Hello,

We build hot-water washing and liquid transfer skids, and we need a belt-driven, three-cylinder piston pump for high-pressure water. We will take 3,000 a year.

It has to deliver at least 35 L/min at 60 bar, with water up to 60 °C. Our 5.5 kW motor turns the pump at 940 rpm through a belt. Water comes from a tank above the pump or from the mains at up to 2.5 bar. The skids stand outdoors and get hosed down. Leaking water must never get into the pump's oil.

These sizes are fixed by our parts:
- Pulley: 25 mm bore, 42 mm long, 7 mm key. It may sit on either side, so both shaft ends must take it. The idle end must be covered.
- Frame: M10 bolts in two rows 166 mm apart, 219 mm along each row, with the shaft 140 mm above the frame. We tension the belt by sliding the pump, so allow 40 mm of travel.
- Some builders bolt the pump straight to a plate instead: four M10 on 170 mm (fore and aft) by 100 mm, shaft 85 mm above the plate.
- Hoses: one 1 inch NPT inlet facing down. Three 3/4 inch NPT outlets to ASME B1.20.1, one facing up and two facing forward at shaft height, 80 mm apart and 329 mm ahead of the shaft. We use two outlets, so one front outlet should arrive closed.

The complete pump must fit in 490 mm length, 330 mm width and 240 mm height, and weigh no more than 16 kg without oil, because one person lifts it onto the skid.

Our service people must be able to change the water seals and valves on site with hand tools, without opening the oil side.

A casting and machining company will build it. It can pay for permanent tooling at this volume, but assembly is done by fitters with hand tools, an arbor press and a small oven.

Regards

## Design

**From 35 L/min to a rod load**

The hose and the unloader will push the pump above the 60 bar at the nozzle. I add 15% and size everything for 69 bar.

At 940 rpm, 35 L/min is 37.2 cm³ a turn. Three 25 mm pistons travelling 28 mm sweep 3 × 491 mm² × 28 mm = 41.2 cm³, or 38.8 L/min, so a tenth may be lost in the valves. Each piston pushes 6.9 MPa × 491 mm² = 3.4 kN. A 30 mm bore would need only 20 mm of stroke, but every pin and bearing would then carry 4.9 kN. I stay at 25 mm.

The mean hydraulic torque is 41.2 cm³ × 6.9 MPa / 2π = 45 N m. The motor gives 5,500 W / 98.4 rad/s = 56 N m, and I load the shaft with that.

**The inlet valve goes into the piston**

The usual choice is a plunger with both valves in one block. That block then has crossing bores that see 69 bar come and go at every stroke. The alternative lets the water flow forward through the piston. A disc on the rod closes the piston's rear face on the delivery stroke and leaves it on the return. Of the housings, only the cylinders and the outlet block then see high pressure, and the inlet block sees 2.5 bar. I take this one.

It has a price. The piston must float 2.5 mm on its rod to open, and that comes off the stroke. With 28 mm at the crank the pump would sweep 3 × 491 × 25.5 × 940 = 35.3 L/min, which leaves nothing for leakage. So the throw is 15.25 mm: the rod travels 30.5 mm and the piston the full 28 mm.

The discharge valve is a flat disc over a 14 mm bore. It lifts 3.5 mm, a quarter of the bore, so the gap round it equals the bore's area. At full reach the rod's tip stays 2.8 mm short of it.

The piston carries a fluororubber cup. Behind the cup a PTFE ring closes the gap that the 24.5 mm flange leaves in the bore.

**Keeping water out of the oil**

The connecting rod leans up to asin(15.25/105) = 8.4°, which gives 0.5 kN of side thrust. A crosshead in a 32 mm bore of the case takes this, so the water seals carry none of it. The crosshead is zinc, cast round a 16 mm stainless rod. Its hardened pin is 14 mm across, and the guide's wall keeps it in.

Between oil seal and water seal lies a chamber that is open below. The water seal runs on a 14 mm stainless sleeve and holds only inlet pressure. What passes it meets a 24 mm slinger and drops out.

The sleeve also carries the delivery push from the valve disc to the rod's shoulder: 3.4 kN over the 45 mm² of its chamfered end is 75 MPa.

**A case without a split**

Splitting the case along the shaft would make the crank easy to fit, but the joint would run through both bearing seats. I keep the case whole and slide the crank in from the side. That settles the bearings. The crankpins reach 15.25 + 16 = 31.2 mm from the axis, so a shaft pushed straight in can't pass a 62 mm seat. With 6306 bearings the seats are 72 mm, and the 68 mm webs pass.

The crankshaft is forged 42CrMo4 with ground pins. Two rods can push at once. The worst pair bends it with 178 N m at the middle pin, or 56 MPa on 31.95 mm. Both ends are alike, and so are both bearing covers, so pulley and shaft guard can change sides.

The rods and their caps are die-cast A380 and run directly on the pins, at 3,400 / (32 × 17) = 6 MPa. Each pair is bored together and stays together.

At 3,000 a year, die casting suits the case and covers. An iron case with the same walls would weigh 2.6 times as much, and one person has to lift the pump. The dies ask for 1° to 1.5° of draft and 0.6 mm of stock on machined faces.

**Holding the wet end together**

Screwing each cylinder into a block would mean three large sealed threads to undo at every service. Instead the cylinders and valve seats are plain stainless pieces, trapped between two manifolds by four M10 stud lines. Line pressure on three 35 mm pockets pulls 19.9 kN, or 5 kN a stud and 86 MPa in its thread. The fitter picks the front shims so that the nuts just nip the stack.

The outlet manifold is hot-forged aluminium bronze, which gives dense walls at 69 bar. Brass would cost less to buy and to machine, but it has no margin at two small spots. Behind the mouth's lead-in its thinnest pocket wall is 3.4 mm: 6.9 × 35 / (2 × 3.4) = 36 MPa. The inlet manifold is phosphor bronze cast round a core, since a drilled gallery would leave an open end to plug. Pistons, valves and seats are turned stainless, with lapped sealing faces.

**Two ways to stand**

For a plate, the case has four M10 holes in its feet. For the frame, two pressed 3 mm steel rails raise the shaft to 140 mm, and two M10 cross bolts clamp them to the feet. At 25 N m a bolt pulls 25 / (0.2 × 0.010) = 12.5 kN, so two struts beside each bolt run across from foot to foot. The front ones are 38 mm deep, with the bolt 9 mm below their middle: 6,250 / (4 × 38) + 6,250 × 9 / (4 × 38² / 6) = 100 MPa, where the case's alloy yields at 160. Between the struts the lugs bridge 12 mm. About 3.7 kN of the pull lands on the strip below the bolt's hole, which is only 4.5 mm high, and bends it with 3,700 × 12 / 12 = 3,700 N mm. A 4 mm lug would see 308 MPa there and yield, so the lugs are 8 mm thick and see 77 MPa. The slots let the frame bolts travel 52 mm.

**Bought parts and building order**

Bearings, lip seals, O-rings, PTFE rings, screws, plain studs, dowels, key, oil gauge and the oil side's plugs are bought.

1. Pin the connecting rods to the crossheads and slide them in from the rear.
2. Press both bearings onto the shaft by their inner rings. Warm the case to 80 °C, which opens the seats by about 23 × 10⁻⁶ × 72 × 60 = 0.1 mm. Push the rods 48 mm forward and slide the shaft in.
3. Fit the covers and guard, then the rod caps through the rear opening, then the rear cover.
4. From the front fit studs, oil seals, slingers, sleeves, seal retainers and inlet manifold. Screw on the hexagon studs that hold it, then add valve discs, pistons and their nuts.
5. Push on the cylinders, then the loaded outlet manifold, and tighten four nuts.
6. Fit the rails and key, grease the driven shaft end, fill with oil to the gauge, and close the cap.

**Check against the brief**

- Flow, 35 L/min: 38.8 L/min swept; delivery to be tested.
- Pressure, 60 bar: met at 69 bar for the walls, at 36 MPa where the bronze yields above 300. The studs' 86 MPa leaves out the nuts' preload, so stud grade and nut torque must be set and summed before release. Two small spots on the outlet manifold are weaker. I estimate 175 MPa at the rim of a nut's seat and 160 MPa in compression at the mouth of the middle pocket. That is about the yield of brass, which would leave no margin against a crack there. The aluminium bronze yields at about twice the stress. To be tested.
- Motor: 45 N m of hydraulic torque against 56 N m; friction to be tested.
- Water at 60 °C: to be tested on the seals.
- Inlet: flooded or up to 2.5 bar, to be tested. The way through the piston costs an estimated 0.55 bar at mid-stroke, so this pump is poor at deep suction. With 0.6 bar of lift and cold water I would keep it below about 780 rpm.
- Water kept from the oil: leaks drop out through the open chamber. Hosing from below and onto the vented filler cap is to be tested. So is whether a wet rod carries water past its oil seal's single lip. The cap's vent points straight up, over the hole in its baffle, so rain can run into the oil. It needs a hood before release.
- Outdoors: to be tested. The castings are painted or plated, but the driven shaft end is bare steel. It leaves greased, and whoever fits the pulley must grease it again.
- Shaft, ports, frame and plate: met. Both ends are 25 × 42 mm with 7 mm keyways, the front outlets sit 80 mm apart and 329 mm ahead, and the bolts fit 166 × 219 mm at 140 mm and 170 × 100 mm at 85 mm. The guard covers the idle end, and a taper plug closes one front outlet. Belt travel is 52 mm against 40 mm. On a plate the inlet's face is only 45 mm up, so the plate must end short of it or have a hole for the hose.
- Size: met, 439 × 298 × 215 mm in 490 × 330 × 240. Mass: met, about 14 kg against 16.
- Service: met. Everything wet comes off forward, after four nuts, the rods' split pins and nuts, and four hexagon studs. A new seat or cylinder needs the front shims picked again, so spares must bring some.
- Assembly: met with hand tools, press and oven, provided that the filler cap's two mouldings arrive welded together. A powered driver has little room at the rod screws.

Three things need care. The cross bolts must stay at 25 N m on dry threads, because twice that would make the front struts yield, as would grease (0.12 in place of 0.2 gives 166 MPa), and a cracked lug could let the pump loose under a running belt. A label must say so; the model has none yet. The rod alloy needs a running test on the crankpins and on the crosshead pins, at 3,400 / (14 × 12) = 20 MPa. The belt's pull isn't given, so the bearings' life and the shaft end's bending stay open until the buyer names it.

design.py (build123d, millimetres) builds the pieces and their assembly, and ends with product, the parts list, where each made piece names the folder of its shop programs. Its other words: bodies: what moves as one, the first standing still; joins: how the copies of a body hold; joints: a tree, each at 0 in the pose drawn; holds_by: the pair that keeps a setting, or hand, or load; stops: copies that meet at the end of a range; loops: pins that close a linkage; springs: their two ends; order: each copy with the way it comes from, and how far; show: about six seconds of the product at work; in_place: wound, tied or threaded where it sits; yearly: how many are made in a year; spec: the ratings, loads, sizes and flows of such a product. Part 1 of 2:

FILE: design.py
"""Triplex piston pump, 25 mm bore by 28 mm stroke, for 69 bar."""
from functools import cache
from math import asin, atan2, cos, degrees, radians, sin, sqrt, tan

from build123d import *


# The pump's own frame: origin on the crank axis, x toward the discharge end, y along the shaft.
AXIS_HEIGHT = 140
PITCH = 40
LANES = (-PITCH, 0, PITCH)
BORE, STROKE, FLOAT, PHASES = 25, 28, 2.5, (240, 0, 120)
THROW = (STROKE + FLOAT) / 2  # the rod travels farther than its piston by the float, which opens the inlet valve
STUD_GRID = (120, 50)
GUIDE_PIN_D, GUIDE_PIN_L, GUIDE_PIN_Y = 4, 20, 66
DRAFT, STOCK = 1.5, 0.6  # of the die castings
FORGE_STOCK, SAND_STOCK = 1.2, 2
GATE_SINK = 0.6  # a moulding's gate lies on a flat so deep, since its vestige stands up to 0.5 proud
RUN = 0.05  # play of a running or slip fit
M6, M6_CLEAR, M10, M10_CLEAR = 6, 6.6, 10, 11
CORD, GLAND, GLAND_W, LEAD_IN = 2, 1.6, 2.65, 1.2  # O-ring cord, its groove, and the chamfer of a bore that it enters

# Crankcase. Rows: x, half width, top, bottom, corner radius.
CASE_REAR, CASE_FRONT = -56, 195
CASE_ROWS = [(CASE_REAR - STOCK, 80, 75, -65, 16), (70, 69.5, 60.5, -55.5, 11), (CASE_FRONT + STOCK, 59, 36, -36, 10)]
ROOM_ROWS = [(CASE_REAR - STOCK, 74.5, 69, -59, 12), (50, 66.5, 58, -52.5, 12), (156.5, 59, 39.5, -38, 11)]
ATTIC_ROWS = [(150, 53, 38.8, 32.7, 1), (177, 50, 35.2, 33.3, 0.8)]  # the hollow over the seal chamber
CORNER, CROWN, BLEND = 10, 3, 3
NOSE_X, NOSE_HALF, NOSE_TOP, NOSE_ROUND = 152, 71.5, 35, 9.5
CHAMBER_X, CHAMBER_HALF, CHAMBER_TOP, STUD_BOSS = 160.5, 67.5, 31, 20
BOSS_D, BOSS_Y, COVER_GRID = 102, 85, 62
SEAT_PAD, SEAT_PAD_Y, POCKET_R, POCKET_W, POCKET_DEEP = 96, 67, 44, 5.5, 14
GUIDE_D, GUIDE_WALL, GUIDE_X, GUIDE_WEB, GUIDE_RIB, GUIDE_HALF, OIL_SLOT = 32, 4.5, 85, 17, 2, 52, 12  # the slot is too narrow for a crosshead pin to walk out
GUIDE_RIB_DEEP, GUIDE_RIB_SPLAY = 32, 25  # the cross bolts bow the floor: the middle rib stops short of it, the outer ones splay to its corners
OIL_SEAL_D, OIL_SEAL_X, SEAL_W, SEAL_WASHER_T = 35, 147, 7, 1
PAD_X, PAD_Z, PAD_D, PAD_H, PAD_Y, SIDE_PLUG_AT = 133, -1.5, 33, 38, 68, (132, -12)  # the pad is kept low for an even wall
SWELL = [(47, 72.5, 3), (126, 67, 8)]  # the ridge from the boss to the pad: x, crest, radius
SIDE_PLUG_D, SIDE_PLUG_PITCH, SIDE_PLUG_L, SIDE_PLUG_HEAD, SIDE_RING_T = 10, 1, 8, 14, 1  # DIN 908 M10 x 1
SIDE_SPOT_D, SIDE_SPOT_Y = 16, PAD_Y - 0.5  # the sealing ring's seat
FILLER_X, FILLER_D, FILLER_TOP = 125, 46, 62
FILLER_THREAD, FILLER_PITCH, FILLER_SEAT, FILLER_CORD, FILLER_GLAND = 33, 2, 41, 3, 2.4
FOOT_Z, FOOT_Y, FOOT_XS, FOOT_D, LUG_T, LUG_L, STRUT_T = -85, 50, (-30, 140), 18.5, 8, 25, 4
CROSS_XS, CROSS_Z, SKIRT_Y, SKIRT_Z, SKIRT_END = (-45, 125), -75, 61, -64.5, 144
STRUT_XS = [x + 8 for x in CROSS_XS]  # each cross bolt's second strut
WEB_T, WEB_BOSS = 3.5, 8
M6_DEEP, STUD_DEEP, FOOT_DEEP, PIN_DEEP = 12.5, 22, 16, 16
BACK_CORE, STUD_CORE, FOOT_CORES = 22, 37, (21, 41)  # depths of the cores that lighten the bosses
BACK_BOSS, BACK_BOSS_L, BACK_CHAMFER = 11.5, 24, 6.5  # round the rear cover's screws
MOUTH_CUT, MOUTH_R, MOUTH_DEEP = 0.8, 7, 6.5  # the rear opening is milled so much wider for the cover's lip

# Covers
COVER_T, COVER_HUB, COVER_HUB_H, COVER_MOUTH = 6, 55, 6, 41
SPIGOT_H, SPIGOT_BORE, END_PLAY, SHAFT_SEAL_D, SHAFT_SEAL_Z = 2.9, 63, 0.2, 47, 9
BACK_T, BACK_MID, BACK_GRID, BACK_EAR, BACK_EAR_H = 7.5, 4.5, (141, 120), 14, 8
LIP_H, LIP_T, LIP_PLAY, LIP_LAND = 6, 4, 0.1, 1.5  # the lip pilots the rear cover and carries its O-ring
DOME, DOME_Z, DOME_H, DOME_TAPER, BACK_WALL = (124, 92), 15, 20.5, 20, 3.5
GAUGE_THREAD, GAUGE_PITCH, GAUGE_BOSS, BOSS_DEEP, GASKET_T = 26.44, 1.814, 37, 10, 1.5  # G 3/4
DRAIN_THREAD, DRAIN_PITCH, DRAIN_BOSS, DRAIN_H, DRAIN_Z, DRAIN_SEAT = 13.16, 1.337, 23, 14, -47.5, 18.5  # G 1/4
GUARD_T, GUARD_FLANGE, GUARD_STEP, GUARD_STEP_H, GUARD_ROOT, GUARD_TIP, GUARD_H, GUARD_R = 0.91, 76, 58, 8, 42, 35, 61, 2
CAP_AF, CAP_H, CAP_CORNER, CAP_DOME, CAP_RISE, VENT_D = 50, 9, 4, 42, 3, 2
CAP_WALL, CAP_SPIGOT, CAP_BORE, CAP_RELIEF = 2.5, 14, 26, 4

# Crank drive
SHAFT_END, SHAFT_D, SHAFT_END_L, KEY, KEY_L, KEYWAY_DEEP, CENTRE_DEEP = 145, 25, 42, 7, 36, 4, 4
BEARING_BORE, BEARING_D, BEARING_W, BEARING_EDGE, BEARING_LEAD = 30, 72, 19, 1.1, 0.5  # ball bearing 6306
BEARING_Y, KEY_Z = BOSS_Y - (SPIGOT_H + END_PLAY) - BEARING_W, SHAFT_END - SHAFT_END_L / 2
JOURNAL_D, BEARING_SEAT, KEYWAY_W = BEARING_BORE + 0.01, BEARING_D - 0.02, KEY - 0.03  # k5, N7 and P9
SEAL_LAND_D, SEAL_LAND_Y = BEARING_BORE - 0.1, BOSS_Y - 1  # h11: the bearing slides over the seal's track without scoring it
COLLAR_D, WEB_D, WEB_END, JOURNAL_R = 38, 68, 60, 1
BIG_END, CRANKPIN_W, CRANKPIN_R = 32, 22, 2
CONROD_L, BIG_END_D, BIG_END_W, SMALL_END_D, SMALL_END_W = 105, 42, CRANKPIN_W - 0.5, 22, 12
SHANK_H, SHANK_W, SHANK_WEB, ROD_BOLT_Y, ROD_BOSS_D, ROD_BOSS_L, CAP_BOSS_L = 16, 10, 3, 21.5, 12, 18, 13
ROD_SCREW_L, ROD_WASHER_T, OIL_HOLE = 30, 1.6, 3
DOWEL_D, DOWEL_BORE, DOWEL_L, DOWEL_DEEP, DOWEL_FIT = 8, 6.3, 8, 5, 0.02  # tight in the cap, free in the rod
WRIST_D, WRIST_L, WRIST_FIT, WRIST_KNURL, CROSSHEAD_D = 14, 28, 0.03, 4.5, GUIDE_D - RUN
SKIRT_L, CROWN_Z, CROWN_T, CROSSHEAD_L, CROSSHEAD_NECK, CROSSHEAD_FLATS, WRIST_BOSS = 14, 12, 3, 26, 22, 24, 21
EYE_ROOM = (SMALL_END_W + 0.7, SMALL_END_D + 1.5)

# Piston rod and what it carries; heights count from the crosshead pin
ROD_D, ROD_START, ROD_SHOULDER, ROD_KEY_D, ROD_KEY_Z = 16, 15, 68.5, 5, 21.5
STEM_D, STEM_GROOVE_D, STEM_CORD, STEM_GROOVES = 10, 7.6, 1.5, ((74, 2), (127, 3))  # start and width
SLINGER_D, SLINGER_T, SLEEVE_D, SLEEVE_L = 24, 0.76, 14, 66.5
DISC_D, DISC_T, SPACER_D, TIP_HOLE = 20.5, 4, 9, 6.1
PISTON_D, PISTON_L, PISTON_BORE, PISTON_FLANGE, PISTON_NECK, BEAD_D = 24.5, 9.5, 18, 2, 20, 21.2
CUP_RING_T, CUP_L, CUP_SQUEEZE = 1.5, 5, 0.7
STAR_D, STAR_T, STAR_RIM, SPOKES, SPOKE_W, PILOT_D, PILOT_L = 22, 3.5, 1.5, 3, 2, PISTON_BORE - 0.4, 6.5
CONE_WASHER_D, CONE_WASHER_T, CASTLE_H, CASTLE_BODY, COTTER_D = 10, 0.7, 7.5, 5, 1.6
SLEEVE_Z = ROD_SHOULDER + SLINGER_T
DISC_Z = SLEEVE_Z + SLEEVE_L
PISTON_Z = DISC_Z + DISC_T
STAR_Z = PISTON_Z + PISTON_L + FLOAT
NUT_Z = STAR_Z + STAR_T + CONE_WASHER_T
COTTER_Z, ROD_END, STEM_END = NUT_Z + CASTLE_BODY + 1.5, NUT_Z + CASTLE_H + 2.5, DISC_Z - 0.5
RETAINER_X = OIL_SEAL_X + SEAL_WASHER_T + SEAL_W
RETAINER_WALL, RETAINER_NOSE, RETAINER_PLAY, LOW_SEAL_D, LOW_SEAL_W, LOW_SEAL_DEEP, SLEEVE_HOLE = 2, 2, 0.4, 22, 5, 7.5, 15
RETAINER_D, RETAINER_L, RETAINER_TIP = OIL_SEAL_D - 0.2, CASE_FRONT - RETAINER_X - RETAINER_PLAY, CASE_FRONT - RETAINER_X + RETAINER_NOSE

# Manifolds; depths count from each one's rear face
FLANGE_T, FLANGE_CAST, INLET_L, INLET_LOBE, INLET_BLOCK_L, SPOT_D = 5, 6.2, 44, 43, 32, 18
PIPE_TAPER, PIPE_HEIGHT, PIPE_TURNS = 1 / 16, 0.75, 8  # NPT, ASME B1.20.1: taper, the thread's height in pitches, turns in a port
INLET_THREAD, INLET_PITCH, INLET_DRILL, INLET_DRILL_DEEP = 31.461, 2.209, 29, 21  # 1 inch NPT (pipe 33.4), by its pitch diameter at the face
INLET_Z, INLET_BOSS, INLET_FACE = 21, 42, -40
GALLERY_D, GALLERY_Z, GALLERY_L, PRINT_L = 30, 11.5, 18.5, 20
POCKET_D, CYLINDER_L = 35, 50
CYLINDER_IN, CYLINDER_MOUTH, CYLINDER_LEAD, GROOVE_LAND, BACKUP_W = 9, 27.2, 3, 2, 1.5
CYLINDER_X = CASE_FRONT + INLET_L - CYLINDER_IN
HEAD_X = CYLINDER_X + CYLINDER_L - CYLINDER_IN
HEAD_L, HEAD_PARTING, EAR_L, EAR_D, HEAD_LOBE, HEAD_BARREL, HEAD_CHEEK, BAND_H = 58, 32, 31, 22.5, 44, 39, 67, 7
CHEEK_W, CHEEK_FRONT, EAR_BLEND, COVE_D, COVE_R = 16, 33.5, 6, 41, 4  # the ears carry the studs' pull, and blend into the lobes
EAR_SPOT, EAR_SPOT_R, EAR_SPOT_GRID = 29, 2.3, (123, 54)  # a nut's seat has a round corner at the ear's root, and runs out over its rim
PORT_THREAD, PORT_PITCH, PORT_DRILL, PORT_DRILL_DEEP = 25.117, 1.814, 23, 30  # 3/4 inch NPT (pipe 26.67), by its pitch diameter at the face
PORT_BOSS, PORT_TOP = 36, 35
VALVE_ROOM_D, VALVE_ROOM_L, CROSSWAY_D, CROSSWAY_W, CROSSWAY_REACH = 27, 38, 26, 12, 9
SEAT_L, SEAT_BORE, SEAT_MOUTH, SEAT_NOSE_D, SEAT_NOSE = 7.5, 14, 21, 17, 1.5
VALVE_D, VALVE_T, VALVE_LIFT, SPRING_D, SPRING_WIRE, SPRING_L, SPRING_FREE = 18, 2, 3.5, 13, 1, 12, 17.5
CAGE_D, CAGE_TOP_D, CAGE_END, CAGE_VENT, WINDOW_D, WINDOWS = 22.5, 18, 2, 8, 6, 6
CROSSWAYS = [(-PITCH, CROSSWAY_REACH - PITCH), (-CROSSWAY_REACH, CROSSWAY_REACH), (PITCH - CROSSWAY_REACH, PITCH)]
SEAT_X = CYLINDER_X + CYLINDER_L
VALVE_X = SEAT_X + SEAT_L + SEAT_NOSE
WINDOW_Z = SEAT_NOSE + WINDOW_D / 2 + 0.5
PLUG_AF, PLUG_HEAD = 28.575, 10
PLUG_L, PLUG_RELIEF, PLUG_NECK, PLUG_TURNS = 18, 4, 22.5, (-6.5, 3.5)
PLUG_IN, PLUG_NIP = 8.61, 1 / 12  # the standard's hand-tight depth, and turns beyond it; a wrench wedges it a turn farther, on pipe sealant
TIE_AF, TIE_TAIL, TIE_CENTRE = 14.287, 45, 3  # 9/16 inch hexagon bar
TIE_THREAD_L, TIE_DEEP, STUD_L, STUD_IN = 24, 21, 45, 20
SHIM_T = 1  # the front shims are picked so that the nuts just nip cylinders, seats and retainers; one size is drawn
TIE_X = CASE_FRONT + FLANGE_T + SHIM_T
TIE_HEX_L = HEAD_X - SHIM_T - TIE_X
NUT_AF, NUT_H, LOCK_T, CROSS_BOLT_L, SEMS_L, SEMS_WASHERS = 14, 8, 2.2, 140, 20, 3

# Rails
RAIL_L, RAIL_H, RAIL_W, RAIL_T, RAIL_R, RAIL_CORNER = 300, 75, 43, 3.04, 3, 20
RAIL_X, RAIL_Y, RAIL_HOLES = 65, 59, (-110, -60, -15, 15, 60, 110)
SLOT_L, SLOT_GAP, SLOT_ROWS = 52, 167, 166
GUSSET_X, GUSSET_H, GUSSET_W, GUSSET_FLANK, GUSSET_R = 60, 25, 17, 38, 5.5

UP = (Align.CENTER, Align.CENTER, Align.MIN)
DOWN = (Align.CENTER, Align.CENTER, Align.MAX)
STUDS = [(s * STUD_GRID[0] / 2, t * STUD_GRID[1] / 2) for s in (-1, 1) for t in (-1, 1)]
EAR_SPOTS = [(s * EAR_SPOT_GRID[0] / 2, t * EAR_SPOT_GRID[1] / 2) for s in (-1, 1) for t in (-1, 1)]
COVER_SCREWS = [(s * COVER_GRID / 2, t * COVER_GRID / 2) for s in (-1, 1) for t in (-1, 1)]
BACK_SCREWS = [(s * BACK_GRID[0] / 2, BACK_MID + t * BACK_GRID[1] / 2) for s in (-1, 1) for t in (-1, 1)]
FEET = [(x, s * FOOT_Y) for x in FOOT_XS for s in (-1, 1)]
GUIDE_PINS = [(-GUIDE_PIN_Y, 0), (GUIDE_PIN_Y, 0)]
ROD_BOLTS = [(-ROD_BOLT_Y, 0), (ROD_BOLT_Y, 0)]
CYLINDERS = [(y, 0) for y in LANES]
CRANKPINS = [(THROW * cos(radians(a)), THROW * sin(radians(a)), y) for a, y in zip(PHASES, LANES)]


def slope(angle):
    return tan(radians(angle))


def outline(*corners):
    """Half the section of a round piece, from its corners as (diameter, height)."""
    return Face(Wire.make_polygon([(d / 2, 0, z) for d, z in corners]))


def core_pin(d, deep, draft=DRAFT):
    """A cored hole, d across at z = 0, that narrows downward."""
    return Solid.make_cone(d / 2 - deep * slope(draft), d / 2, deep, Plane.XY.offset(-deep))


def gate_flat(y):
    """The drafted flat for a gate, sunk into a side that stands at y."""
    return Plane((0, y - GATE_SINK, 0), z_dir=(0, -1, -slope(1)))


def drilled(d, deep):
    """A blind hole below z = 0, with the drill's point."""
    return Solid.revolve(outline((0, 0), (d, 0), (d, -deep), (0, -deep - d / 2 * slope(20))), 360, Axis.Z)


def tapped(d, pitch, deep):
    """A blind tapped hole below z = 0, drilled three pitches deeper."""
    return drilled(d - pitch, deep + 3 * pitch).fuse(Solid.make_cylinder(d / 2, deep, Plane.XY.offset(-deep)))


def pipe_groove(d, pitch, first, last, way):
    """The groove of a 60 degree taper thread, between two turns counted from z = 0, where its pitch diameter is d; way is +1 in a port and -1 on a plug."""
    z, h = first * pitch, PIPE_HEIGHT * pitch
    start, mouth = d + z * PIPE_TAPER, h + 0.14  # the groove's open side lies a little beyond the crests
    narrow, wide = pitch / 4 - h / 2 * slope(30), pitch / 4 + mouth / 2 * slope(30)
    helix, n = Edge.make_helix(pitch, (last - first) * pitch, start / 2, (0, 0, z), angle=degrees(atan2(PIPE_TAPER, 2))), round(last - first)
    with BuildPart() as cut:
        sweep(outline((start + way * h, z - narrow), (start + way * h, z + narrow), (start - way * mouth, z + wide), (start - way * mouth, z - wide)),
              Wire([helix.trim(k / n, (k + 1) / n) for k in range(n)]), is_frenet=True)
    return cut.part


def pipe_bore(d, pitch, drill):
    """A port's countersink and taper, down to where it runs out in the drilled hole, as (diameter, height)."""
    minor = d - PIPE_HEIGHT * pitch
    return [(d + pitch, 0), (minor - pitch * PIPE_TAPER, -pitch), (drill, (drill - minor) / PIPE_TAPER)]


def pipe_port(d, pitch, drill, deep):
    """A drilled, taper-bored and threaded port below z = 0."""
    with BuildPart() as port:
        revolve(outline((0, 0), *pipe_bore(d, pitch, drill), (drill, -deep), (0, -deep)), Axis.Z)
        add(pipe_groove(d, pitch, -PIPE_TURNS, 1, 1))
    return port.part


def seal_bore(d, deep, lead=LEAD_IN):
    """A flat-bottomed bore above z = 0, with a 30 degree lead-in for what is pressed into it."""
    return Solid.revolve(outline((0, 0), (d + 2 * lead * slope(30), 0), (d, lead), (d, deep), (0, deep)), 360, Axis.Z)


def hexagon(af, h):
    """A hexagon on z = 0, its corners turned off at 30 degrees."""
    land, wide = af - 0.5, 1.2 * af
    drop = (wide - land) / 2 * slope(30)
    with BuildPart() as body:
        with BuildSketch():
            RegularPolygon(af / 2, 6, major_radius=False)
        extrude(amount=h)
        revolve(outline((0, 0), (land, 0), (wide, drop), (wide, h - drop), (land, h), (0, h)), Axis.Z, mode=Mode.INTERSECT)
    return body.part


def crowned(half, top, bottom, corner=CORNER, crown=CROWN):
    """The case's section: crowned above and below, the sides drafted from the parting."""
    high, low = (half - top * slope(DRAFT), top - crown), (half + bottom * slope(DRAFT), bottom + crown)
    with BuildSketch() as section:
        with BuildLine():
            Polyline(low, (half, 0), high)
            ThreePointArc(high, (0, top), (-high[0], high[1]))
            Polyline((-high[0], high[1]), (-half, 0), (-low[0], low[1]))
            ThreePointArc((-low[0], low[1]), (0, bottom), low)
        make_face()
        fillet([v for v in section.vertices() if abs(v.Y) > 1], corner)
    return section.face()


def rounded(half, top, bottom, r):
    with BuildSketch() as section, Locations((0, (top + bottom) / 2)):
        RectangleRounded(2 * half, top - bottom, r)
    return section.face()


def diamond(grow=0):
    """Its sides cut off the room's rear corners, where the cover's screws go."""
    side = sum(BACK_GRID) / sqrt(2) - 2 * (BACK_CHAMFER - grow)
    return Pos(0, BACK_MID) * Rot(0, 0, 45) * Face.make_rect(side, side)


def back_mouth(grow=0):
    """The case's rear opening as milled, or a line that lies so far outside it."""
    half, top, bottom = ROOM_ROWS[0][1:4]
    out = MOUTH_CUT + grow
    with BuildSketch() as line:
        with Locations((0, (top + bottom) / 2)):
            Rectangle(2 * (half + out), top - bottom + 2 * out)
        add(diamond(out), mode=Mode.INTERSECT)
        fillet(line.vertices(), MOUTH_R + grow)
    return line.face()


def side_plane(side, y):
    return Plane((0, side * y, 0), x_dir=(1, 0, 0), z_dir=(0, side, 0))

@cache
def case_outside():
    """What the two halves of the die form."""
    with BuildPart() as case:
        loft([Plane.YZ.offset(x) * crowned(*row) for x, *row in CASE_ROWS])
        with BuildPart(mode=Mode.PRIVATE) as bearing_boss:
            Cylinder(BOSS_D / 2, 2 * (BOSS_Y + STOCK), rotation=(90, 0, 90))
        with BuildPart(mode=Mode.PRIVATE) as filler_boss:
            with BuildSketch(Plane.XY.offset(FILLER_TOP + STOCK)), Locations((FILLER_X, 0)):
                Circle(FILLER_D / 2)
            extrude(amount=-FILLER_TOP / 2, taper=-DRAFT)
        for boss in (bearing_boss.part, filler_boss.part):
            add(boss)
            fillet(case.edges(Select.NEW), BLEND)
        with Locations(Plane.YZ.offset(CASE_REAR - STOCK)), Locations(*BACK_SCREWS):
            add(Solid.revolve(outline((0, 0), (BACK_BOSS, 0), (BACK_BOSS - 3, BACK_BOSS_L - 4), (0, BACK_BOSS_L + 4)), 360, Axis.Z))
        with BuildPart() as nose:
            extrude(Plane.YZ.offset(NOSE_X) * crowned(NOSE_HALF, NOSE_TOP, -NOSE_TOP, crown=0.5), CASE_FRONT + STOCK - NOSE_X, dir=(1, 0, 0))
            split(bisect_by=Plane.XY)
            fillet(nose.faces().sort_by(Axis.X)[0].edges().filter_by(lambda e: e.center().Z > 1), NOSE_ROUND)
            mirror(about=Plane.XY)
        with BuildPart() as pads:
            with BuildSketch(side_plane(1, PAD_Y)), Locations((PAD_X, -PAD_Z)):
                SlotOverall(PAD_H, PAD_D, rotation=90)
            extrude(amount=-PAD_D / 2, taper=-3)
            fillet(pads.faces().sort_by(Axis.Y)[-1].edges(), 1.5)
            mirror(about=Plane.XZ)
        with BuildPart():
            for x, crest, r in SWELL:
                with BuildSketch(Plane.YZ.offset(x)), Locations(Pos(crest - r, 0) * Rot(0, 0, 180)):
                    Circle(r)
            loft()
            with BuildSketch(Plane.XY.offset(SKIRT_Z)), Locations((CROSS_XS[0], SKIRT_Y)):
                Rectangle(SKIRT_END - CROSS_XS[0], WEB_T, align=(Align.MIN, Align.MAX))
            extrude(amount=40, taper=-1)
            for x in FOOT_XS:
                with BuildSketch(Plane.XY.offset(FOOT_Z - STOCK)):
                    with Locations((x, FOOT_Y)):
                        Circle(FOOT_D / 2 + 0.2)
                    with Locations((x, RAIL_Y + STOCK / 2)):
                        Rectangle(LUG_L, LUG_T + STOCK / 2, align=Align.MAX)
                    with Locations((x - LUG_L, 0)):  # a strut from lug to lug bears the cross bolt's pull
                        Rectangle(STRUT_T, RAIL_Y, align=Align.MIN)
                extrude(amount=50, taper=-1)
            mirror(about=Plane.XZ)
            with BuildSketch(Plane.XY.offset(FOOT_Z - STOCK)), Locations((STRUT_XS[0], 0)):
                Rectangle(STRUT_T, 2 * FOOT_Y)
            extrude(amount=40, taper=-1)
            with BuildSketch(Plane.XY.offset(FOOT_Z - STOCK)):
                with Locations((STRUT_XS[1], 0)):
                    Rectangle(STRUT_T, 2 * FOOT_Y)
                with Locations((STRUT_XS[1] + 3, 0)):
                    Circle(WEB_BOSS / 2)  # an ejector's boss, clear of the bolt's hole
            extrude(amount=50, taper=-1)
        with Locations((FILLER_X, 0, FILLER_TOP + STOCK)):
            add(core_pin(FILLER_THREAD - FILLER_PITCH - STOCK, FILLER_TOP / 2), mode=Mode.SUBTRACT)
        for x, deep in zip(FOOT_XS, FOOT_CORES):
            with Locations((x, 0, FOOT_Z - STOCK)), GridLocations(0, 2 * FOOT_Y, 1, 2):
                add(core_pin(M10 - 1.8, deep, 1), rotation=(180, 0, 0), mode=Mode.SUBTRACT)
    return case.part


@cache
def case_room():
    """The rear slide: the oil room, less the bearing pads and the crosshead guides."""
    end = ROOM_ROWS[-1][0]
    with BuildPart() as room:
        loft([Plane.YZ.offset(x) * rounded(*row) for x, *row in ROOM_ROWS])
        extrude(Plane.YZ.offset(CASE_REAR - 1) * diamond(), CASE_FRONT - CASE_REAR, dir=(1, 0, 0), taper=1.1, mode=Mode.INTERSECT)
        loft([Plane.YZ.offset(x) * rounded(*row) for x, *row in ATTIC_ROWS])
        with BuildPart(mode=Mode.SUBTRACT) as pads:
            with BuildSketch(Plane.YZ.offset(-SEAT_PAD / 2)), GridLocations(2 * SEAT_PAD_Y + 20, 0, 2, 1):
                Rectangle(20, SEAT_PAD)
            extrude(amount=end + SEAT_PAD / 2, taper=-1)
            fillet(pads.edges().filter_by(Axis.Y).group_by(Axis.X)[0], 0.45 * SEAT_PAD)
        with BuildPart(mode=Mode.SUBTRACT):
            with BuildSketch(Plane.YZ.offset(GUIDE_X)):
                with Locations(*CYLINDERS):
                    Circle(GUIDE_D / 2 + GUIDE_WALL)
                Rectangle(GUIDE_RIB, GUIDE_RIB_DEEP, align=(Align.CENTER, Align.MAX))
                Rectangle(2 * BOSS_Y, GUIDE_WEB)
            with BuildSketch(Plane.YZ.offset(GUIDE_X)), Locations(*[Pos(side * PITCH, 0) * Rot(0, 0, side * GUIDE_RIB_SPLAY) for side in (-1, 1)]):
                Rectangle(GUIDE_RIB, BOSS_Y, align=(Align.CENTER, Align.MAX))
            extrude(amount=end + 1 - GUIDE_X, taper=-1.2)
            with BuildSketch(Plane.YZ.offset(GUIDE_X)):  # lets the oil in beside the crossheads
                Rectangle(2 * BOSS_Y - 10, OIL_SLOT)
                with GridLocations(2 * GUIDE_HALF + 20, 0, 2, 1):
                    Rectangle(20, GUIDE_D / 2 + GUIDE_WALL, align=(Align.CENTER, Align.MAX))
            extrude(amount=OIL_SEAL_X - 3 - GUIDE_X, taper=1.2, mode=Mode.SUBTRACT)
        with Locations(Plane.YZ.offset(CASE_REAR - STOCK)), Locations(*BACK_SCREWS):
            add(core_pin(M6 - 1.2, BACK_CORE, 1), rotation=(180, 0, 0))
    return room.part


@cache
def case_chamber():
    """The front slide: the seal chamber, open below, and the cores of guides and stud holes."""
    mouth = Plane.YZ.offset(CASE_FRONT + STOCK)
    with BuildPart() as chamber:
        with BuildSketch(mouth) as section:
            with Locations((0, CHAMBER_TOP)):
                Rectangle(2 * CHAMBER_HALF, 80, align=(Align.CENTER, Align.MAX))
            for holes, boss in ((STUDS, STUD_BOSS), (GUIDE_PINS, 1.8 * GUIDE_PIN_D)):
                with Locations(*[Pos(y, z) * Rot(0, 0, degrees(atan2(z, y))) * Pos(boss / 2, 0) for y, z in holes]):
                    SlotOverall(2 * boss, boss, mode=Mode.SUBTRACT)
        extrude(amount=CHAMBER_X - CASE_FRONT - STOCK, taper=DRAFT)
        with Locations(Plane.YZ.offset(CHAMBER_X)), Locations(*CYLINDERS):
            add(core_pin(OIL_SEAL_D - STOCK, CHAMBER_X - OIL_SEAL_X - STOCK))
            add(core_pin(GUIDE_D - STOCK, CHAMBER_X - GUIDE_X, 1.1))
        with Locations(mouth), Locations(*STUDS):
            add(core_pin(M10 - 1.8, STUD_CORE, 1))
    return chamber.part


@cache
def case_side_core(side):
    """A side slide: the bearing seat's core, the screw holes and the pockets between them."""
    face = side_plane(side, BOSS_Y + STOCK)
    with BuildPart() as core:
        with BuildSketch(face):
            with PolarLocations(0, 4):
                SlotArc(Edge.make_circle(POCKET_R, start_angle=-30, end_angle=30), POCKET_W)
        extrude(amount=-POCKET_DEEP, taper=3)
        with Locations(face):
            add(core_pin(BEARING_D - STOCK, BOSS_Y - SEAT_PAD_Y + 3, 2))
            with Locations(*COVER_SCREWS):
                add(core_pin(M6 - 1.2, M6_DEEP + 3.5, 1))
    return core.part


@cache
def make_crankcase():
    front, rear = Plane.YZ.offset(CASE_FRONT), Plane.YZ.offset(CASE_REAR)
    with BuildPart() as case:
        add(case_outside())
        for core in (case_room(), case_chamber(), case_side_core(-1), case_side_core(1)):
            add(core, mode=Mode.SUBTRACT)
        with Locations((CASE_REAR, 0, FOOT_Z)):  # the machined faces
            Box(CASE_FRONT - CASE_REAR, 2 * BOSS_Y, 200, align=(Align.MIN, Align.CENTER, Align.MIN), mode=Mode.INTERSECT)
        for side in (-1, 1):
            with Locations(side_plane(side, BOSS_Y)):
                Cylinder(BEARING_D / 2 + GLAND_W, GLAND, align=DOWN, mode=Mode.SUBTRACT)
                with Locations((0, 0, -GLAND)):
                    add(seal_bore(BEARING_SEAT, BOSS_Y - GLAND - SEAT_PAD_Y + 2, BEARING_LEAD), rotation=(180, 0, 0), mode=Mode.SUBTRACT)
                with Locations(*COVER_SCREWS):
                    add(tapped(M6, 1, M6_DEEP), mode=Mode.SUBTRACT)
            with Locations((0, side * (RAIL_Y + 10), SKIRT_Z)):  # the rail's seat
                Box(2 * CASE_FRONT, 20, 30, align=DOWN, mode=Mode.SUBTRACT)
        with Locations(*[(x, 0, CROSS_Z) for x in CROSS_XS]):
            Cylinder(M10_CLEAR / 2, 2 * BOSS_Y, rotation=(90, 0, 0), mode=Mode.SUBTRACT)
        with Locations(*[(*at, FOOT_Z) for at in FEET]):
            add(tapped(M10, 1.5, FOOT_DEEP), rotation=(180, 0, 0), mode=Mode.SUBTRACT)
        with Locations(front):
            with Locations(*CYLINDERS):
                Cylinder(GUIDE_D / 2, CASE_FRONT - GUIDE_X + 1, align=DOWN, mode=Mode.SUBTRACT)
                with Locations((0, 0, CHAMBER_X - CASE_FRONT)):
                    add(seal_bore(OIL_SEAL_D, CHAMBER_X - OIL_SEAL_X), rotation=(180, 0, 0), mode=Mode.SUBTRACT)
                Cylinder(OIL_SEAL_D / 2, CASE_FRONT - CHAMBER_X, align=DOWN, mode=Mode.SUBTRACT)
            with Locations(*STUDS):
                add(tapped(M10, 1.5, STUD_DEEP), mode=Mode.SUBTRACT)
            with Locations(*GUIDE_PINS):
                add(drilled(GUIDE_PIN_D, PIN_DEEP), mode=Mode.SUBTRACT)
        extrude(rear * back_mouth(), MOUTH_DEEP, dir=(1, 0, 0), mode=Mode.SUBTRACT)
        extrude(rear * back_mouth(LEAD_IN * slope(30)), 2 * LEAD_IN, dir=(1, 0, 0), taper=30, mode=Mode.SUBTRACT)
        with Locations(rear), Locations(*BACK_SCREWS):
            add(tapped(M6, 1, M6_DEEP), rotation=(180, 0, 0), mode=Mode.SUBTRACT)
        with Locations(side_plane(-1, SIDE_SPOT_Y)), Locations(SIDE_PLUG_AT):  # oil port
            Cylinder(SIDE_SPOT_D / 2, STOCK, align=UP, mode=Mode.SUBTRACT)
            add(tapped(SIDE_PLUG_D, SIDE_PLUG_PITCH, SIDE_PLUG_L + SIDE_PLUG_PITCH), mode=Mode.SUBTRACT)
        with Locations((FILLER_X, 0, FILLER_TOP)):
            Cylinder(FILLER_D, 2 * STOCK, align=UP, mode=Mode.SUBTRACT)
            Cylinder(FILLER_SEAT / 2, FILLER_GLAND, align=DOWN, mode=Mode.SUBTRACT)
            Cylinder(FILLER_THREAD / 2, FILLER_TOP / 2, align=DOWN, mode=Mode.SUBTRACT)
    return case.part


def make_bearing_cover():
    """z = 0 lies on the case; the spigot traps the bearing's outer ring, with a little end play."""
    spigot, top, lean = BEARING_SEAT - RUN, COVER_T + COVER_HUB_H, 2 * COVER_T * slope(2 * DRAFT)
    with BuildPart() as cover:
        revolve(outline((SPIGOT_BORE, -SPIGOT_H), (spigot - 1, -SPIGOT_H), (spigot, 0.5 - SPIGOT_H), (spigot, 0), (BOSS_D, 0), (BOSS_D - lean, COVER_T),
                        (COVER_HUB + lean, COVER_T), (COVER_HUB, top), (COVER_MOUTH + lean / 2, top), (COVER_MOUTH, SHAFT_SEAL_Z), (SHAFT_SEAL_D, SHAFT_SEAL_Z),
                        (SHAFT_SEAL_D, 1), (SHAFT_SEAL_D + 1, 0), (SPIGOT_BORE - 2, 0)), Axis.Z)
        rims = [e for e in cover.edges().filter_by(GeomType.CIRCLE) if e.center().Z > 1 and e.radius > COVER_HUB / 2 - 1]
        fillet(rims, 1)
        with Locations(*[(*at, COVER_T) for at in COVER_SCREWS]):
            add(core_pin(M6_CLEAR + 0.6, COVER_T, 3), mode=Mode.SUBTRACT)
    return cover.part


@cache
def back_casting():
    """The rear cover as cast; z = 0 is its joint face."""
    with BuildPart() as cover:
        extrude(Pos(0, 0, -STOCK) * crowned(*CASE_ROWS[0][1:4]), BACK_T + STOCK, dir=(0, 0, 1), taper=2 * DRAFT)
        fillet(cover.faces().sort_by(Axis.Z)[-1].edges(), 1.5)
        with BuildSketch(Plane.XY.offset(-STOCK)), Locations(*BACK_SCREWS):
            Circle(BACK_EAR / 2)
        extrude(amount=BACK_EAR_H + STOCK, taper=2 * DRAFT)
        extrude(Pos(0, 0, -LIP_H) * back_mouth(STOCK - LIP_PLAY), LIP_H, dir=(0, 0, 1), taper=-2 * DRAFT)
        with BuildSketch(Plane.XY.offset(BACK_T)), Locations((0, DOME_Z)):
            RectangleRounded(*DOME, 22)
        extrude(amount=DOME_H, taper=DOME_TAPER)
        fillet(cover.faces().sort_by(Axis.Z)[-1].edges(), 8)
        with BuildPart(mode=Mode.SUBTRACT) as hollow:
            with BuildSketch(Plane.XY.offset(BACK_T - BACK_WALL)), Locations((0, DOME_Z)):
                RectangleRounded(DOME[0] - 1.5 * BACK_WALL, DOME[1] - 1.5 * BACK_WALL, 19)
            extrude(amount=DOME_H, taper=DOME_TAPER)
            fillet(hollow.faces().sort_by(Axis.Z)[-1].edges(), 5)
            extrude(Pos(0, 0, -LIP_H) * back_mouth(-LIP_T), LIP_H + BACK_T - BACK_WALL, dir=(0, 0, 1), taper=3 * DRAFT)
        with BuildSketch(Plane.XY.offset(BACK_T + DOME_H + STOCK)), Locations((0, BACK_MID)):
            Circle(GAUGE_BOSS / 2)
        extrude(amount=-BOSS_DEEP, taper=3)
        with BuildSketch(Plane.XY.offset(DRAIN_H + STOCK)), Locations((0, DRAIN_Z)):
            Circle(DRAIN_BOSS / 2)
        extrude(amount=BACK_T - DRAIN_H - STOCK, taper=-3)
        with Locations((0, BACK_MID, BACK_T + DOME_H + STOCK)):
            add(core_pin(GAUGE_THREAD - GAUGE_PITCH - STOCK, BOSS_DEEP, 3), mode=Mode.SUBTRACT)
        with Locations((0, DRAIN_Z, DRAIN_H + STOCK)):
            add(core_pin(DRAIN_THREAD - DRAIN_PITCH - STOCK, DRAIN_H, 3), mode=Mode.SUBTRACT)
        with Locations(*[(*at, BACK_EAR_H) for at in BACK_SCREWS]):
            add(core_pin(M6_CLEAR - 0.2, BACK_EAR_H + STOCK, 3), mode=Mode.SUBTRACT)
    return cover.part


def make_rear_cover():
    with BuildPart() as cover:
        add(back_casting())
        with BuildPart(mode=Mode.INTERSECT):  # the machined faces
            Box(200, 200, BACK_T + DOME_H, align=UP)
            extrude(back_mouth(-LIP_PLAY), 2 * LIP_H, dir=(0, 0, -1))
        with BuildSketch(Plane.XY.offset(-LIP_LAND)):
            add(back_mouth())
            add(back_mouth(-GLAND), mode=Mode.SUBTRACT)
        extrude(amount=GLAND_W, dir=(0, 0, -1), mode=Mode.SUBTRACT)
        with Locations(*BACK_SCREWS):
            Hole(M6_CLEAR / 2)
        with Locations((0, BACK_MID, BACK_T)):
            Cylinder(GAUGE_THREAD / 2, DOME_H, align=UP, mode=Mode.SUBTRACT)
        with Locations((0, DRAIN_Z, DRAIN_H)):
            Cylinder(DRAIN_BOSS / 2 + 1, STOCK, align=UP, mode=Mode.SUBTRACT)
            Cylinder(DRAIN_SEAT / 2, GLAND, align=DOWN, mode=Mode.SUBTRACT)
            Cylinder(DRAIN_THREAD / 2, DRAIN_H - 2, align=DOWN, mode=Mode.SUBTRACT)
    return cover.part


def guard_form(t):
    """The shaft protector's inside (t = 0) or outside (t = its thickness), on a wide flange."""
    with BuildPart() as form:
        with BuildSketch(Plane.XZ) as section:
            Polygon((0, -10), (GUARD_FLANGE, -10), (GUARD_FLANGE, t), (GUARD_STEP / 2 + t, t), (GUARD_STEP / 2 - 1 + t, GUARD_STEP_H + t),
                    (GUARD_ROOT / 2 + t, GUARD_STEP_H + t), (GUARD_TIP / 2 + t, GUARD_H + t), (0, GUARD_H + t), align=None)
            root, step, neck, tip = section.vertices().filter_by(lambda v: 1 < v.X < GUARD_FLANGE - 1).sort_by(Axis.X, reverse=True)
            fillet([root, neck], GUARD_R + GUARD_T - t)
            fillet([step, tip], GUARD_R + t)
        revolve(axis=Axis.Z)
    return form.part


def make_shaft_protector():
    with BuildPart() as guard:
        with BuildSketch():
            RectangleRounded(GUARD_FLANGE, GUARD_FLANGE, 5)
            with Locations(*COVER_SCREWS):
                Circle(M6_CLEAR / 2, mode=Mode.SUBTRACT)
        extrude(amount=2 * GUARD_H)
        add(guard_form(GUARD_T), mode=Mode.INTERSECT)
        add(guard_form(0), mode=Mode.SUBTRACT)
    return guard.part


def cap_hexagon(inset, h):
    """The filler cap's drafted hexagon, or one that lies so far inside it."""
    with BuildPart() as body:
        with BuildSketch() as section:
            RegularPolygon(CAP_AF / 2 - inset, 6, major_radius=False)
            fillet(section.vertices(), max(CAP_CORNER - inset, 1))
        extrude(amount=h, taper=1)
    return body.part


def cap_dome(inset):
    r, z = CAP_DOME / 2 - inset, CAP_H - inset
    with BuildPart() as dome:
        with BuildSketch(Plane.XZ):
            with BuildLine():
                Polyline((VENT_D, z + CAP_RISE), (0, z + CAP_RISE), (0, z), (r, z))
                TangentArc((VENT_D, z + CAP_RISE), (r, z), tangent=(1, 0))
            make_face()
        revolve(axis=Axis.Z)
    return dome.part


def make_filler_cap():
    """A vented shell; z = 0 is its rim."""
    with BuildPart() as cap:
        add(cap_hexagon(0, CAP_H))
        revolve(outline((0, 0), (1.2 * CAP_AF, 0), (1.2 * CAP_AF, CAP_H - 3), (CAP_AF - 2, CAP_H), (0, CAP_H)), Axis.Z, mode=Mode.INTERSECT)
        add(cap_dome(0))
        add([cap_hexagon(CAP_WALL, CAP_H - CAP_WALL), cap_dome(CAP_WALL)], mode=Mode.SUBTRACT)
        with Locations((0, 0, CAP_H + CAP_RISE)):
            add(core_pin(VENT_D + 0.2, CAP_H), mode=Mode.SUBTRACT)
    return cap.part


def spigot_moulding():
    """What fills the cap's shell, before its thread is cut; z = 0 bears on the case."""
    floor = CAP_WALL - CAP_SPIGOT  # a baffle against splashes
    with BuildPart() as spigot:
        add(cap_hexagon(CAP_WALL + RUN, CAP_H - CAP_WALL))
        split(bisect_by=gate_flat(CAP_AF / 2 - CAP_WALL - RUN))  # the other five sides locate the cap
        add(core_pin(FILLER_THREAD + 0.7, CAP_SPIGOT, 0.7))
        with Locations((0, 0, CAP_H)):
            add(cap_hexagon(2 * CAP_WALL, CAP_H - CAP_WALL), rotation=(180, 0, 0), mode=Mode.SUBTRACT)
        revolve(outline((0, CAP_WALL), (CAP_BORE, CAP_WALL), (CAP_BORE - 0.6, floor), (VENT_D + 1.2, floor), (VENT_D + 1, -CAP_SPIGOT), (0, -CAP_SPIGOT)), Axis.Z, mode=Mode.SUBTRACT)
    return spigot.part


def make_cap_spigot():
    neck = FILLER_THREAD - 1.4 * FILLER_PITCH  # the thread is cut after moulding
    with BuildPart() as spigot:
        add(spigot_moulding())
        revolve(outline((CAP_AF, 0), (neck, 0), (neck, -CAP_RELIEF), (FILLER_THREAD, -CAP_RELIEF), (FILLER_THREAD, 1.4 - CAP_SPIGOT),
                        (neck, -CAP_SPIGOT), (CAP_AF, -CAP_SPIGOT)), Axis.Z, mode=Mode.SUBTRACT)
    return spigot.part


def crankpin():
    """Along z, with a radius into each web."""
    d, side = BIG_END - RUN, CRANKPIN_W / 2
    with BuildPart() as pin:
        with BuildSketch(Plane.XZ):
            Rectangle(d / 2 + CRANKPIN_R, CRANKPIN_W, align=(Align.MIN, Align.CENTER))
            with Locations((d / 2 + side / 2, 0)):
                RectangleRounded(side, CRANKPIN_W, CRANKPIN_R, mode=Mode.SUBTRACT)
        revolve(axis=Axis.Z)
    return pin.part

def make_crankshaft():
    shoulder = SHAFT_END - SHAFT_END_L
    with BuildPart() as shaft:
        revolve(outline((0, 0), (WEB_D, 0), (WEB_D, WEB_END), (COLLAR_D, WEB_END), (COLLAR_D, BEARING_Y), (JOURNAL_D, BEARING_Y), (JOURNAL_D, SEAL_LAND_Y - 1),
                        (SEAL_LAND_D, SEAL_LAND_Y), (SEAL_LAND_D, shoulder - 3), (BEARING_BORE - 2.5, shoulder), (SHAFT_D, shoulder), (SHAFT_D, SHAFT_END - 1),
                        (SHAFT_D - 2, SHAFT_END), (2 * CENTRE_DEEP * slope(30), SHAFT_END), (0, SHAFT_END - CENTRE_DEEP)), Axis.Z)
        fillet(shaft.edges().filter_by(GeomType.CIRCLE).filter_by_position(Axis.Z, BEARING_Y - 1, BEARING_Y + 1).sort_by(SortBy.RADIUS)[0], JOURNAL_R)
        with BuildSketch(Plane.YZ.offset(SHAFT_D / 2 - KEYWAY_DEEP)), Locations((0, KEY_Z)):
            SlotOverall(KEY_L, KEYWAY_W, rotation=90)
        extrude(amount=KEY, mode=Mode.SUBTRACT)
        mirror(about=Plane.XY)
        with Locations(*[(0, 0, y) for y in LANES]):
            Cylinder(WEB_D, CRANKPIN_W, mode=Mode.SUBTRACT)
        with Locations(*CRANKPINS):
            add(crankpin())
    return shaft.part


def big_end_half(boss_l):
    """Half a big end as cast, on the +x side of its joint, before its screw holes are cored."""
    side, lean, core = BIG_END_W / 2, BIG_END_W * slope(DRAFT), BIG_END - STOCK
    mouth = BIG_END + 2 * CRANKPIN_R + 0.4  # the chamfers clear the crankpin's radii
    land = side - (mouth - core) / 2
    with BuildPart() as half:
        revolve(outline((core - lean, 0), (core, -land), (mouth, -side), (BIG_END_D - lean, -side), (BIG_END_D, 0), (BIG_END_D - lean, side), (mouth, side), (core, land)), Axis.Z)
        with Locations(Plane.YZ.offset(boss_l + STOCK / 2)), Locations(*ROD_BOLTS):
            Cylinder(ROD_BOSS_D / 2, boss_l + 2, rotation=(0, 0, 90), align=DOWN)
            Cone(ROD_BOSS_D / 2, 1, 1.5 * STOCK, rotation=(0, 0, 90), align=UP)
        split(bisect_by=Plane.YZ.offset(-STOCK))
    return half.part


def conrod_casting():
    shank = CONROD_L - BIG_END / 2
    with BuildPart() as rod:
        with BuildSketch(), Locations((CONROD_L, 0)):
            Circle(SMALL_END_D / 2)
        extrude(amount=SMALL_END_W / 2, taper=DRAFT)
        with BuildSketch(), Locations((CONROD_L - shank / 2, 0)):
            Rectangle(shank, SHANK_H - SHANK_WEB)
        extrude(amount=SHANK_WEB / 2)
        with BuildSketch(), Locations((CONROD_L - shank / 2, 0)), GridLocations(0, SHANK_H - SHANK_WEB, 1, 2):
            Rectangle(shank - 2, SHANK_WEB)
        extrude(amount=SHANK_W / 2, taper=3)
        with Locations((CONROD_L, 0, SMALL_END_W / 2)):
            add(core_pin(WRIST_D - STOCK, SMALL_END_W / 2, 3), mode=Mode.SUBTRACT)
        mirror(about=Plane.XY)
        add(big_end_half(ROD_BOSS_L))
    return rod.part


def make_connecting_rod():
    with BuildPart() as rod:
        add(conrod_casting())
        split(bisect_by=Plane.YZ)
        Cylinder(BIG_END / 2, BIG_END_W, mode=Mode.SUBTRACT)
        with Locations((CONROD_L, 0)):
            Cylinder((WRIST_D + WRIST_FIT) / 2, SMALL_END_W, mode=Mode.SUBTRACT)
            Cylinder(OIL_HOLE / 2, SMALL_END_D, rotation=(90, 0, 0), align=UP, mode=Mode.SUBTRACT)  # catches the splash from above
        with Locations(Plane.YZ), Locations(*ROD_BOLTS):
            Cylinder(M6 / 2, ROD_BOSS_L + 2, align=UP, mode=Mode.SUBTRACT)
            Cylinder((DOWEL_D + DOWEL_FIT) / 2, DOWEL_DEEP, align=UP, mode=Mode.SUBTRACT)
    return rod.part


def make_rod_cap():
    """Two dowel sleeves locate it; it is bored screwed to its rod, and the two stay a pair."""
    with BuildPart() as cap:
        add(big_end_half(CAP_BOSS_L))
        split(bisect_by=Plane.YZ)
        Cylinder(BIG_END / 2, BIG_END_W, mode=Mode.SUBTRACT)
        Cylinder(OIL_HOLE / 2, BIG_END_D, rotation=(0, 90, 0), align=UP, mode=Mode.SUBTRACT)  # feeds the crankpin on its unloaded side
        with Locations(Plane.YZ.offset(CAP_BOSS_L)), Locations(*ROD_BOLTS):
            Cylinder(M6_CLEAR / 2, CAP_BOSS_L, align=DOWN, mode=Mode.SUBTRACT)
            Cylinder(ROD_BOSS_D / 2 + 0.25, BIG_END_D, align=UP, mode=Mode.SUBTRACT)  # seats of the screw heads
        with Locations(Plane.YZ), Locations(*ROD_BOLTS):
            Cylinder((DOWEL_D - DOWEL_FIT) / 2, DOWEL_DEEP, align=UP, mode=Mode.SUBTRACT)
    return cap.part


def make_crosshead_pin():
    # its upper end, which goes in last, is knurled and bites into the crosshead; drawn plain
    with BuildPart() as pin:
        Cylinder(WRIST_D / 2, WRIST_L)
        chamfer(pin.edges().filter_by(GeomType.CIRCLE), 0.5)
    return pin.part


@cache
def make_piston_rod():
    stem = STEM_D - RUN
    with BuildPart() as rod:
        revolve(outline((0, ROD_START), (ROD_D - 4, ROD_START), (ROD_D, ROD_START + 2), (ROD_D, ROD_SHOULDER - 2), (ROD_D - 1.5, ROD_SHOULDER), (stem, ROD_SHOULDER), (stem, STEM_END - 1.5),
                        (stem - 1, STEM_END), (M6, STEM_END), (M6, ROD_END - 0.7), (M6 - 1.4, ROD_END), (0, ROD_END)), Axis.Z)
        for z, w in STEM_GROOVES:
            revolve(outline((STEM_GROOVE_D, z), (ROD_D, z), (ROD_D, z + w), (STEM_GROOVE_D, z + w)), Axis.Z, mode=Mode.SUBTRACT)
        for d, z in ((ROD_KEY_D, ROD_KEY_Z), (COTTER_D, COTTER_Z)):
            with Locations((0, 0, z)):
                Cylinder(d / 2, 2 * ROD_D, rotation=(90, 0, 0), mode=Mode.SUBTRACT)
    return rod.part


def eye_room():
    """The crosshead's pocket for the small end."""
    with BuildPart() as room:
        with BuildSketch(Plane.XY.offset(CROWN_Z)):
            RectangleRounded(*EYE_ROOM, 1)
        extrude(amount=-CROWN_Z - SKIRT_L, taper=-1.2)
    return room.part


def crosshead_casting():
    """Cast round the rod's end and through its cross hole, parted at x = 0; z = 0 is the pin."""
    d, crown = GUIDE_D + STOCK, CROWN_Z + CROWN_T
    with BuildPart() as head:
        Box(CROSSHEAD_FLATS, 2 * GUIDE_D, 4 * CROSSHEAD_L)  # the flats let oil and air pass
        with BuildSketch(Plane.YZ.offset(CROSSHEAD_FLATS / 2)):
            Circle(WRIST_BOSS / 2)
        extrude(amount=(d - CROSSHEAD_FLATS) / 2 + 1, taper=3)
        with Locations(Plane.YZ.offset(d / 2 + 1)):
            add(core_pin(WRIST_D - STOCK, d / 2, 2), mode=Mode.SUBTRACT)
        split(bisect_by=Plane.YZ)
        mirror(about=Plane.YZ)
        revolve(outline((0, -SKIRT_L), (d, -SKIRT_L), (d, crown), (CROSSHEAD_NECK, crown + 2), (CROSSHEAD_NECK, CROSSHEAD_L - 1), (ROD_D + 2, CROSSHEAD_L), (0, CROSSHEAD_L)), Axis.Z, mode=Mode.INTERSECT)
        add([eye_room(), make_piston_rod()], mode=Mode.SUBTRACT)
    return head.part


def make_crosshead():
    with BuildPart() as head:
        add(crosshead_casting())
        Cylinder(CROSSHEAD_D / 2, 4 * CROSSHEAD_L, mode=Mode.INTERSECT)
        Cylinder((WRIST_D - WRIST_FIT) / 2, GUIDE_D, rotation=(0, 90, 0), mode=Mode.SUBTRACT)
    return head.part


def make_ring(inside, outside, h, edge=0):
    with BuildPart() as ring:
        with BuildSketch():
            Circle(outside / 2)
            Circle(inside / 2, mode=Mode.SUBTRACT)
        extrude(amount=h)
        if edge:
            chamfer(ring.edges().filter_by(GeomType.CIRCLE), edge)
    return ring.part


def make_slinger():
    return make_ring(STEM_D + 0.2, SLINGER_D, SLINGER_T)


def make_sleeve():
    return make_ring(STEM_D, SLEEVE_D, SLEEVE_L, 0.4)


def make_inlet_valve():
    """Its front face is lapped; the rear edge is chamfered for the flow."""
    with BuildPart() as disc:
        Cylinder(DISC_D / 2, DISC_T, align=UP)
        chamfer(disc.edges().group_by(Axis.Z)[0], 1)
        chamfer(disc.edges().group_by(Axis.Z)[-1], 0.2)
        Hole(TIP_HOLE / 2)
    return disc.part


def make_piston_spacer():
    return make_ring(TIP_HOLE, SPACER_D, PISTON_L + FLOAT - PILOT_L)


def make_piston():
    """The inlet valve shuts on z = 0, which is lapped. A PTFE ring behind the cup guides it, so the flange clears the bore; the cup snaps over the bead."""
    bead = PISTON_FLANGE + CUP_RING_T + CUP_L
    with BuildPart() as piston:
        revolve(outline((PISTON_BORE, 0), (PISTON_D - 0.6, 0), (PISTON_D, 0.3), (PISTON_D, PISTON_FLANGE), (PISTON_NECK, PISTON_FLANGE), (PISTON_NECK, bead),
                        (BEAD_D, bead), (BEAD_D, bead + 0.5), (BEAD_D - 0.6, PISTON_L), (PISTON_BORE, PISTON_L)), Axis.Z)
    return piston.part


def make_piston_cup():
    """Drawn free: its lip is larger than the bore."""
    lip, mid = BORE + CUP_SQUEEZE, (BORE + PISTON_NECK) / 2
    with BuildPart() as cup:
        revolve(outline((PISTON_NECK - 0.2, 0), (BORE - 0.2, 0), (lip, CUP_L - 0.5), (lip, CUP_L), (lip - 1.8, CUP_L), (mid + 0.5, CUP_L / 2), (mid - 0.5, CUP_L / 2),
                        (PISTON_NECK + 1.6, CUP_L), (PISTON_NECK - 0.2, CUP_L)), Axis.Z)
    return cup.part


def make_piston_retainer():
    """A spoked wheel that catches the piston at z = 0; its spokes reach back into the piston and centre it."""
    with BuildPart() as star:
        revolve(outline((TIP_HOLE, -PILOT_L), (PILOT_D - 1.6, -PILOT_L), (PILOT_D, 0.8 - PILOT_L), (PILOT_D, 0), (STAR_D, 0), (STAR_D - 0.2, STAR_T), (TIP_HOLE, STAR_T)), Axis.Z)
        with BuildSketch() as windows:
            Circle(STAR_D / 2 - STAR_RIM)
            Circle(SPACER_D / 2, mode=Mode.SUBTRACT)
            with PolarLocations(STAR_D / 2, SPOKES):
                Rectangle(STAR_D, SPOKE_W, mode=Mode.SUBTRACT)
            fillet(windows.vertices().filter_by(lambda v: abs(v.Y) > 0.1), 0.5)
        extrude(amount=PILOT_L, both=True, mode=Mode.SUBTRACT)
    return star.part


def retainer_barrel(inset):
    """The seal retainer's barrel with its gate's flat, or the hollow that lies so far inside it."""
    r = RETAINER_D / 2 - inset
    with BuildPart() as barrel:
        with BuildSketch():
            Circle(r)
        extrude(amount=RETAINER_L - inset, taper=1)
        split(bisect_by=gate_flat(r))
    return barrel.part


def make_seal_retainer():
    """Spaces the oil seal from the low-pressure seal; whichever way it lies, leaks leave by one of its four slots."""
    roof = RETAINER_L - RETAINER_WALL
    with BuildPart() as retainer:
        add(retainer_barrel(0))
        Cylinder(LOW_SEAL_D / 2 - 0.1, RETAINER_TIP, align=UP)
        add(retainer_barrel(RETAINER_WALL), mode=Mode.SUBTRACT)
        revolve(outline((0, roof), (SLEEVE_D + 2.4, roof), (SLEEVE_D + 2, RETAINER_TIP), (0, RETAINER_TIP)), Axis.Z, mode=Mode.SUBTRACT)
        with BuildSketch(*[Plane.XZ.rotated((0, 0, turn)) for turn in (45, 135)]):
            Trapezoid(10, RETAINER_L / 2, 85, align=(Align.CENTER, Align.MIN))
        extrude(amount=RETAINER_D, both=True, mode=Mode.SUBTRACT)
    return retainer.part
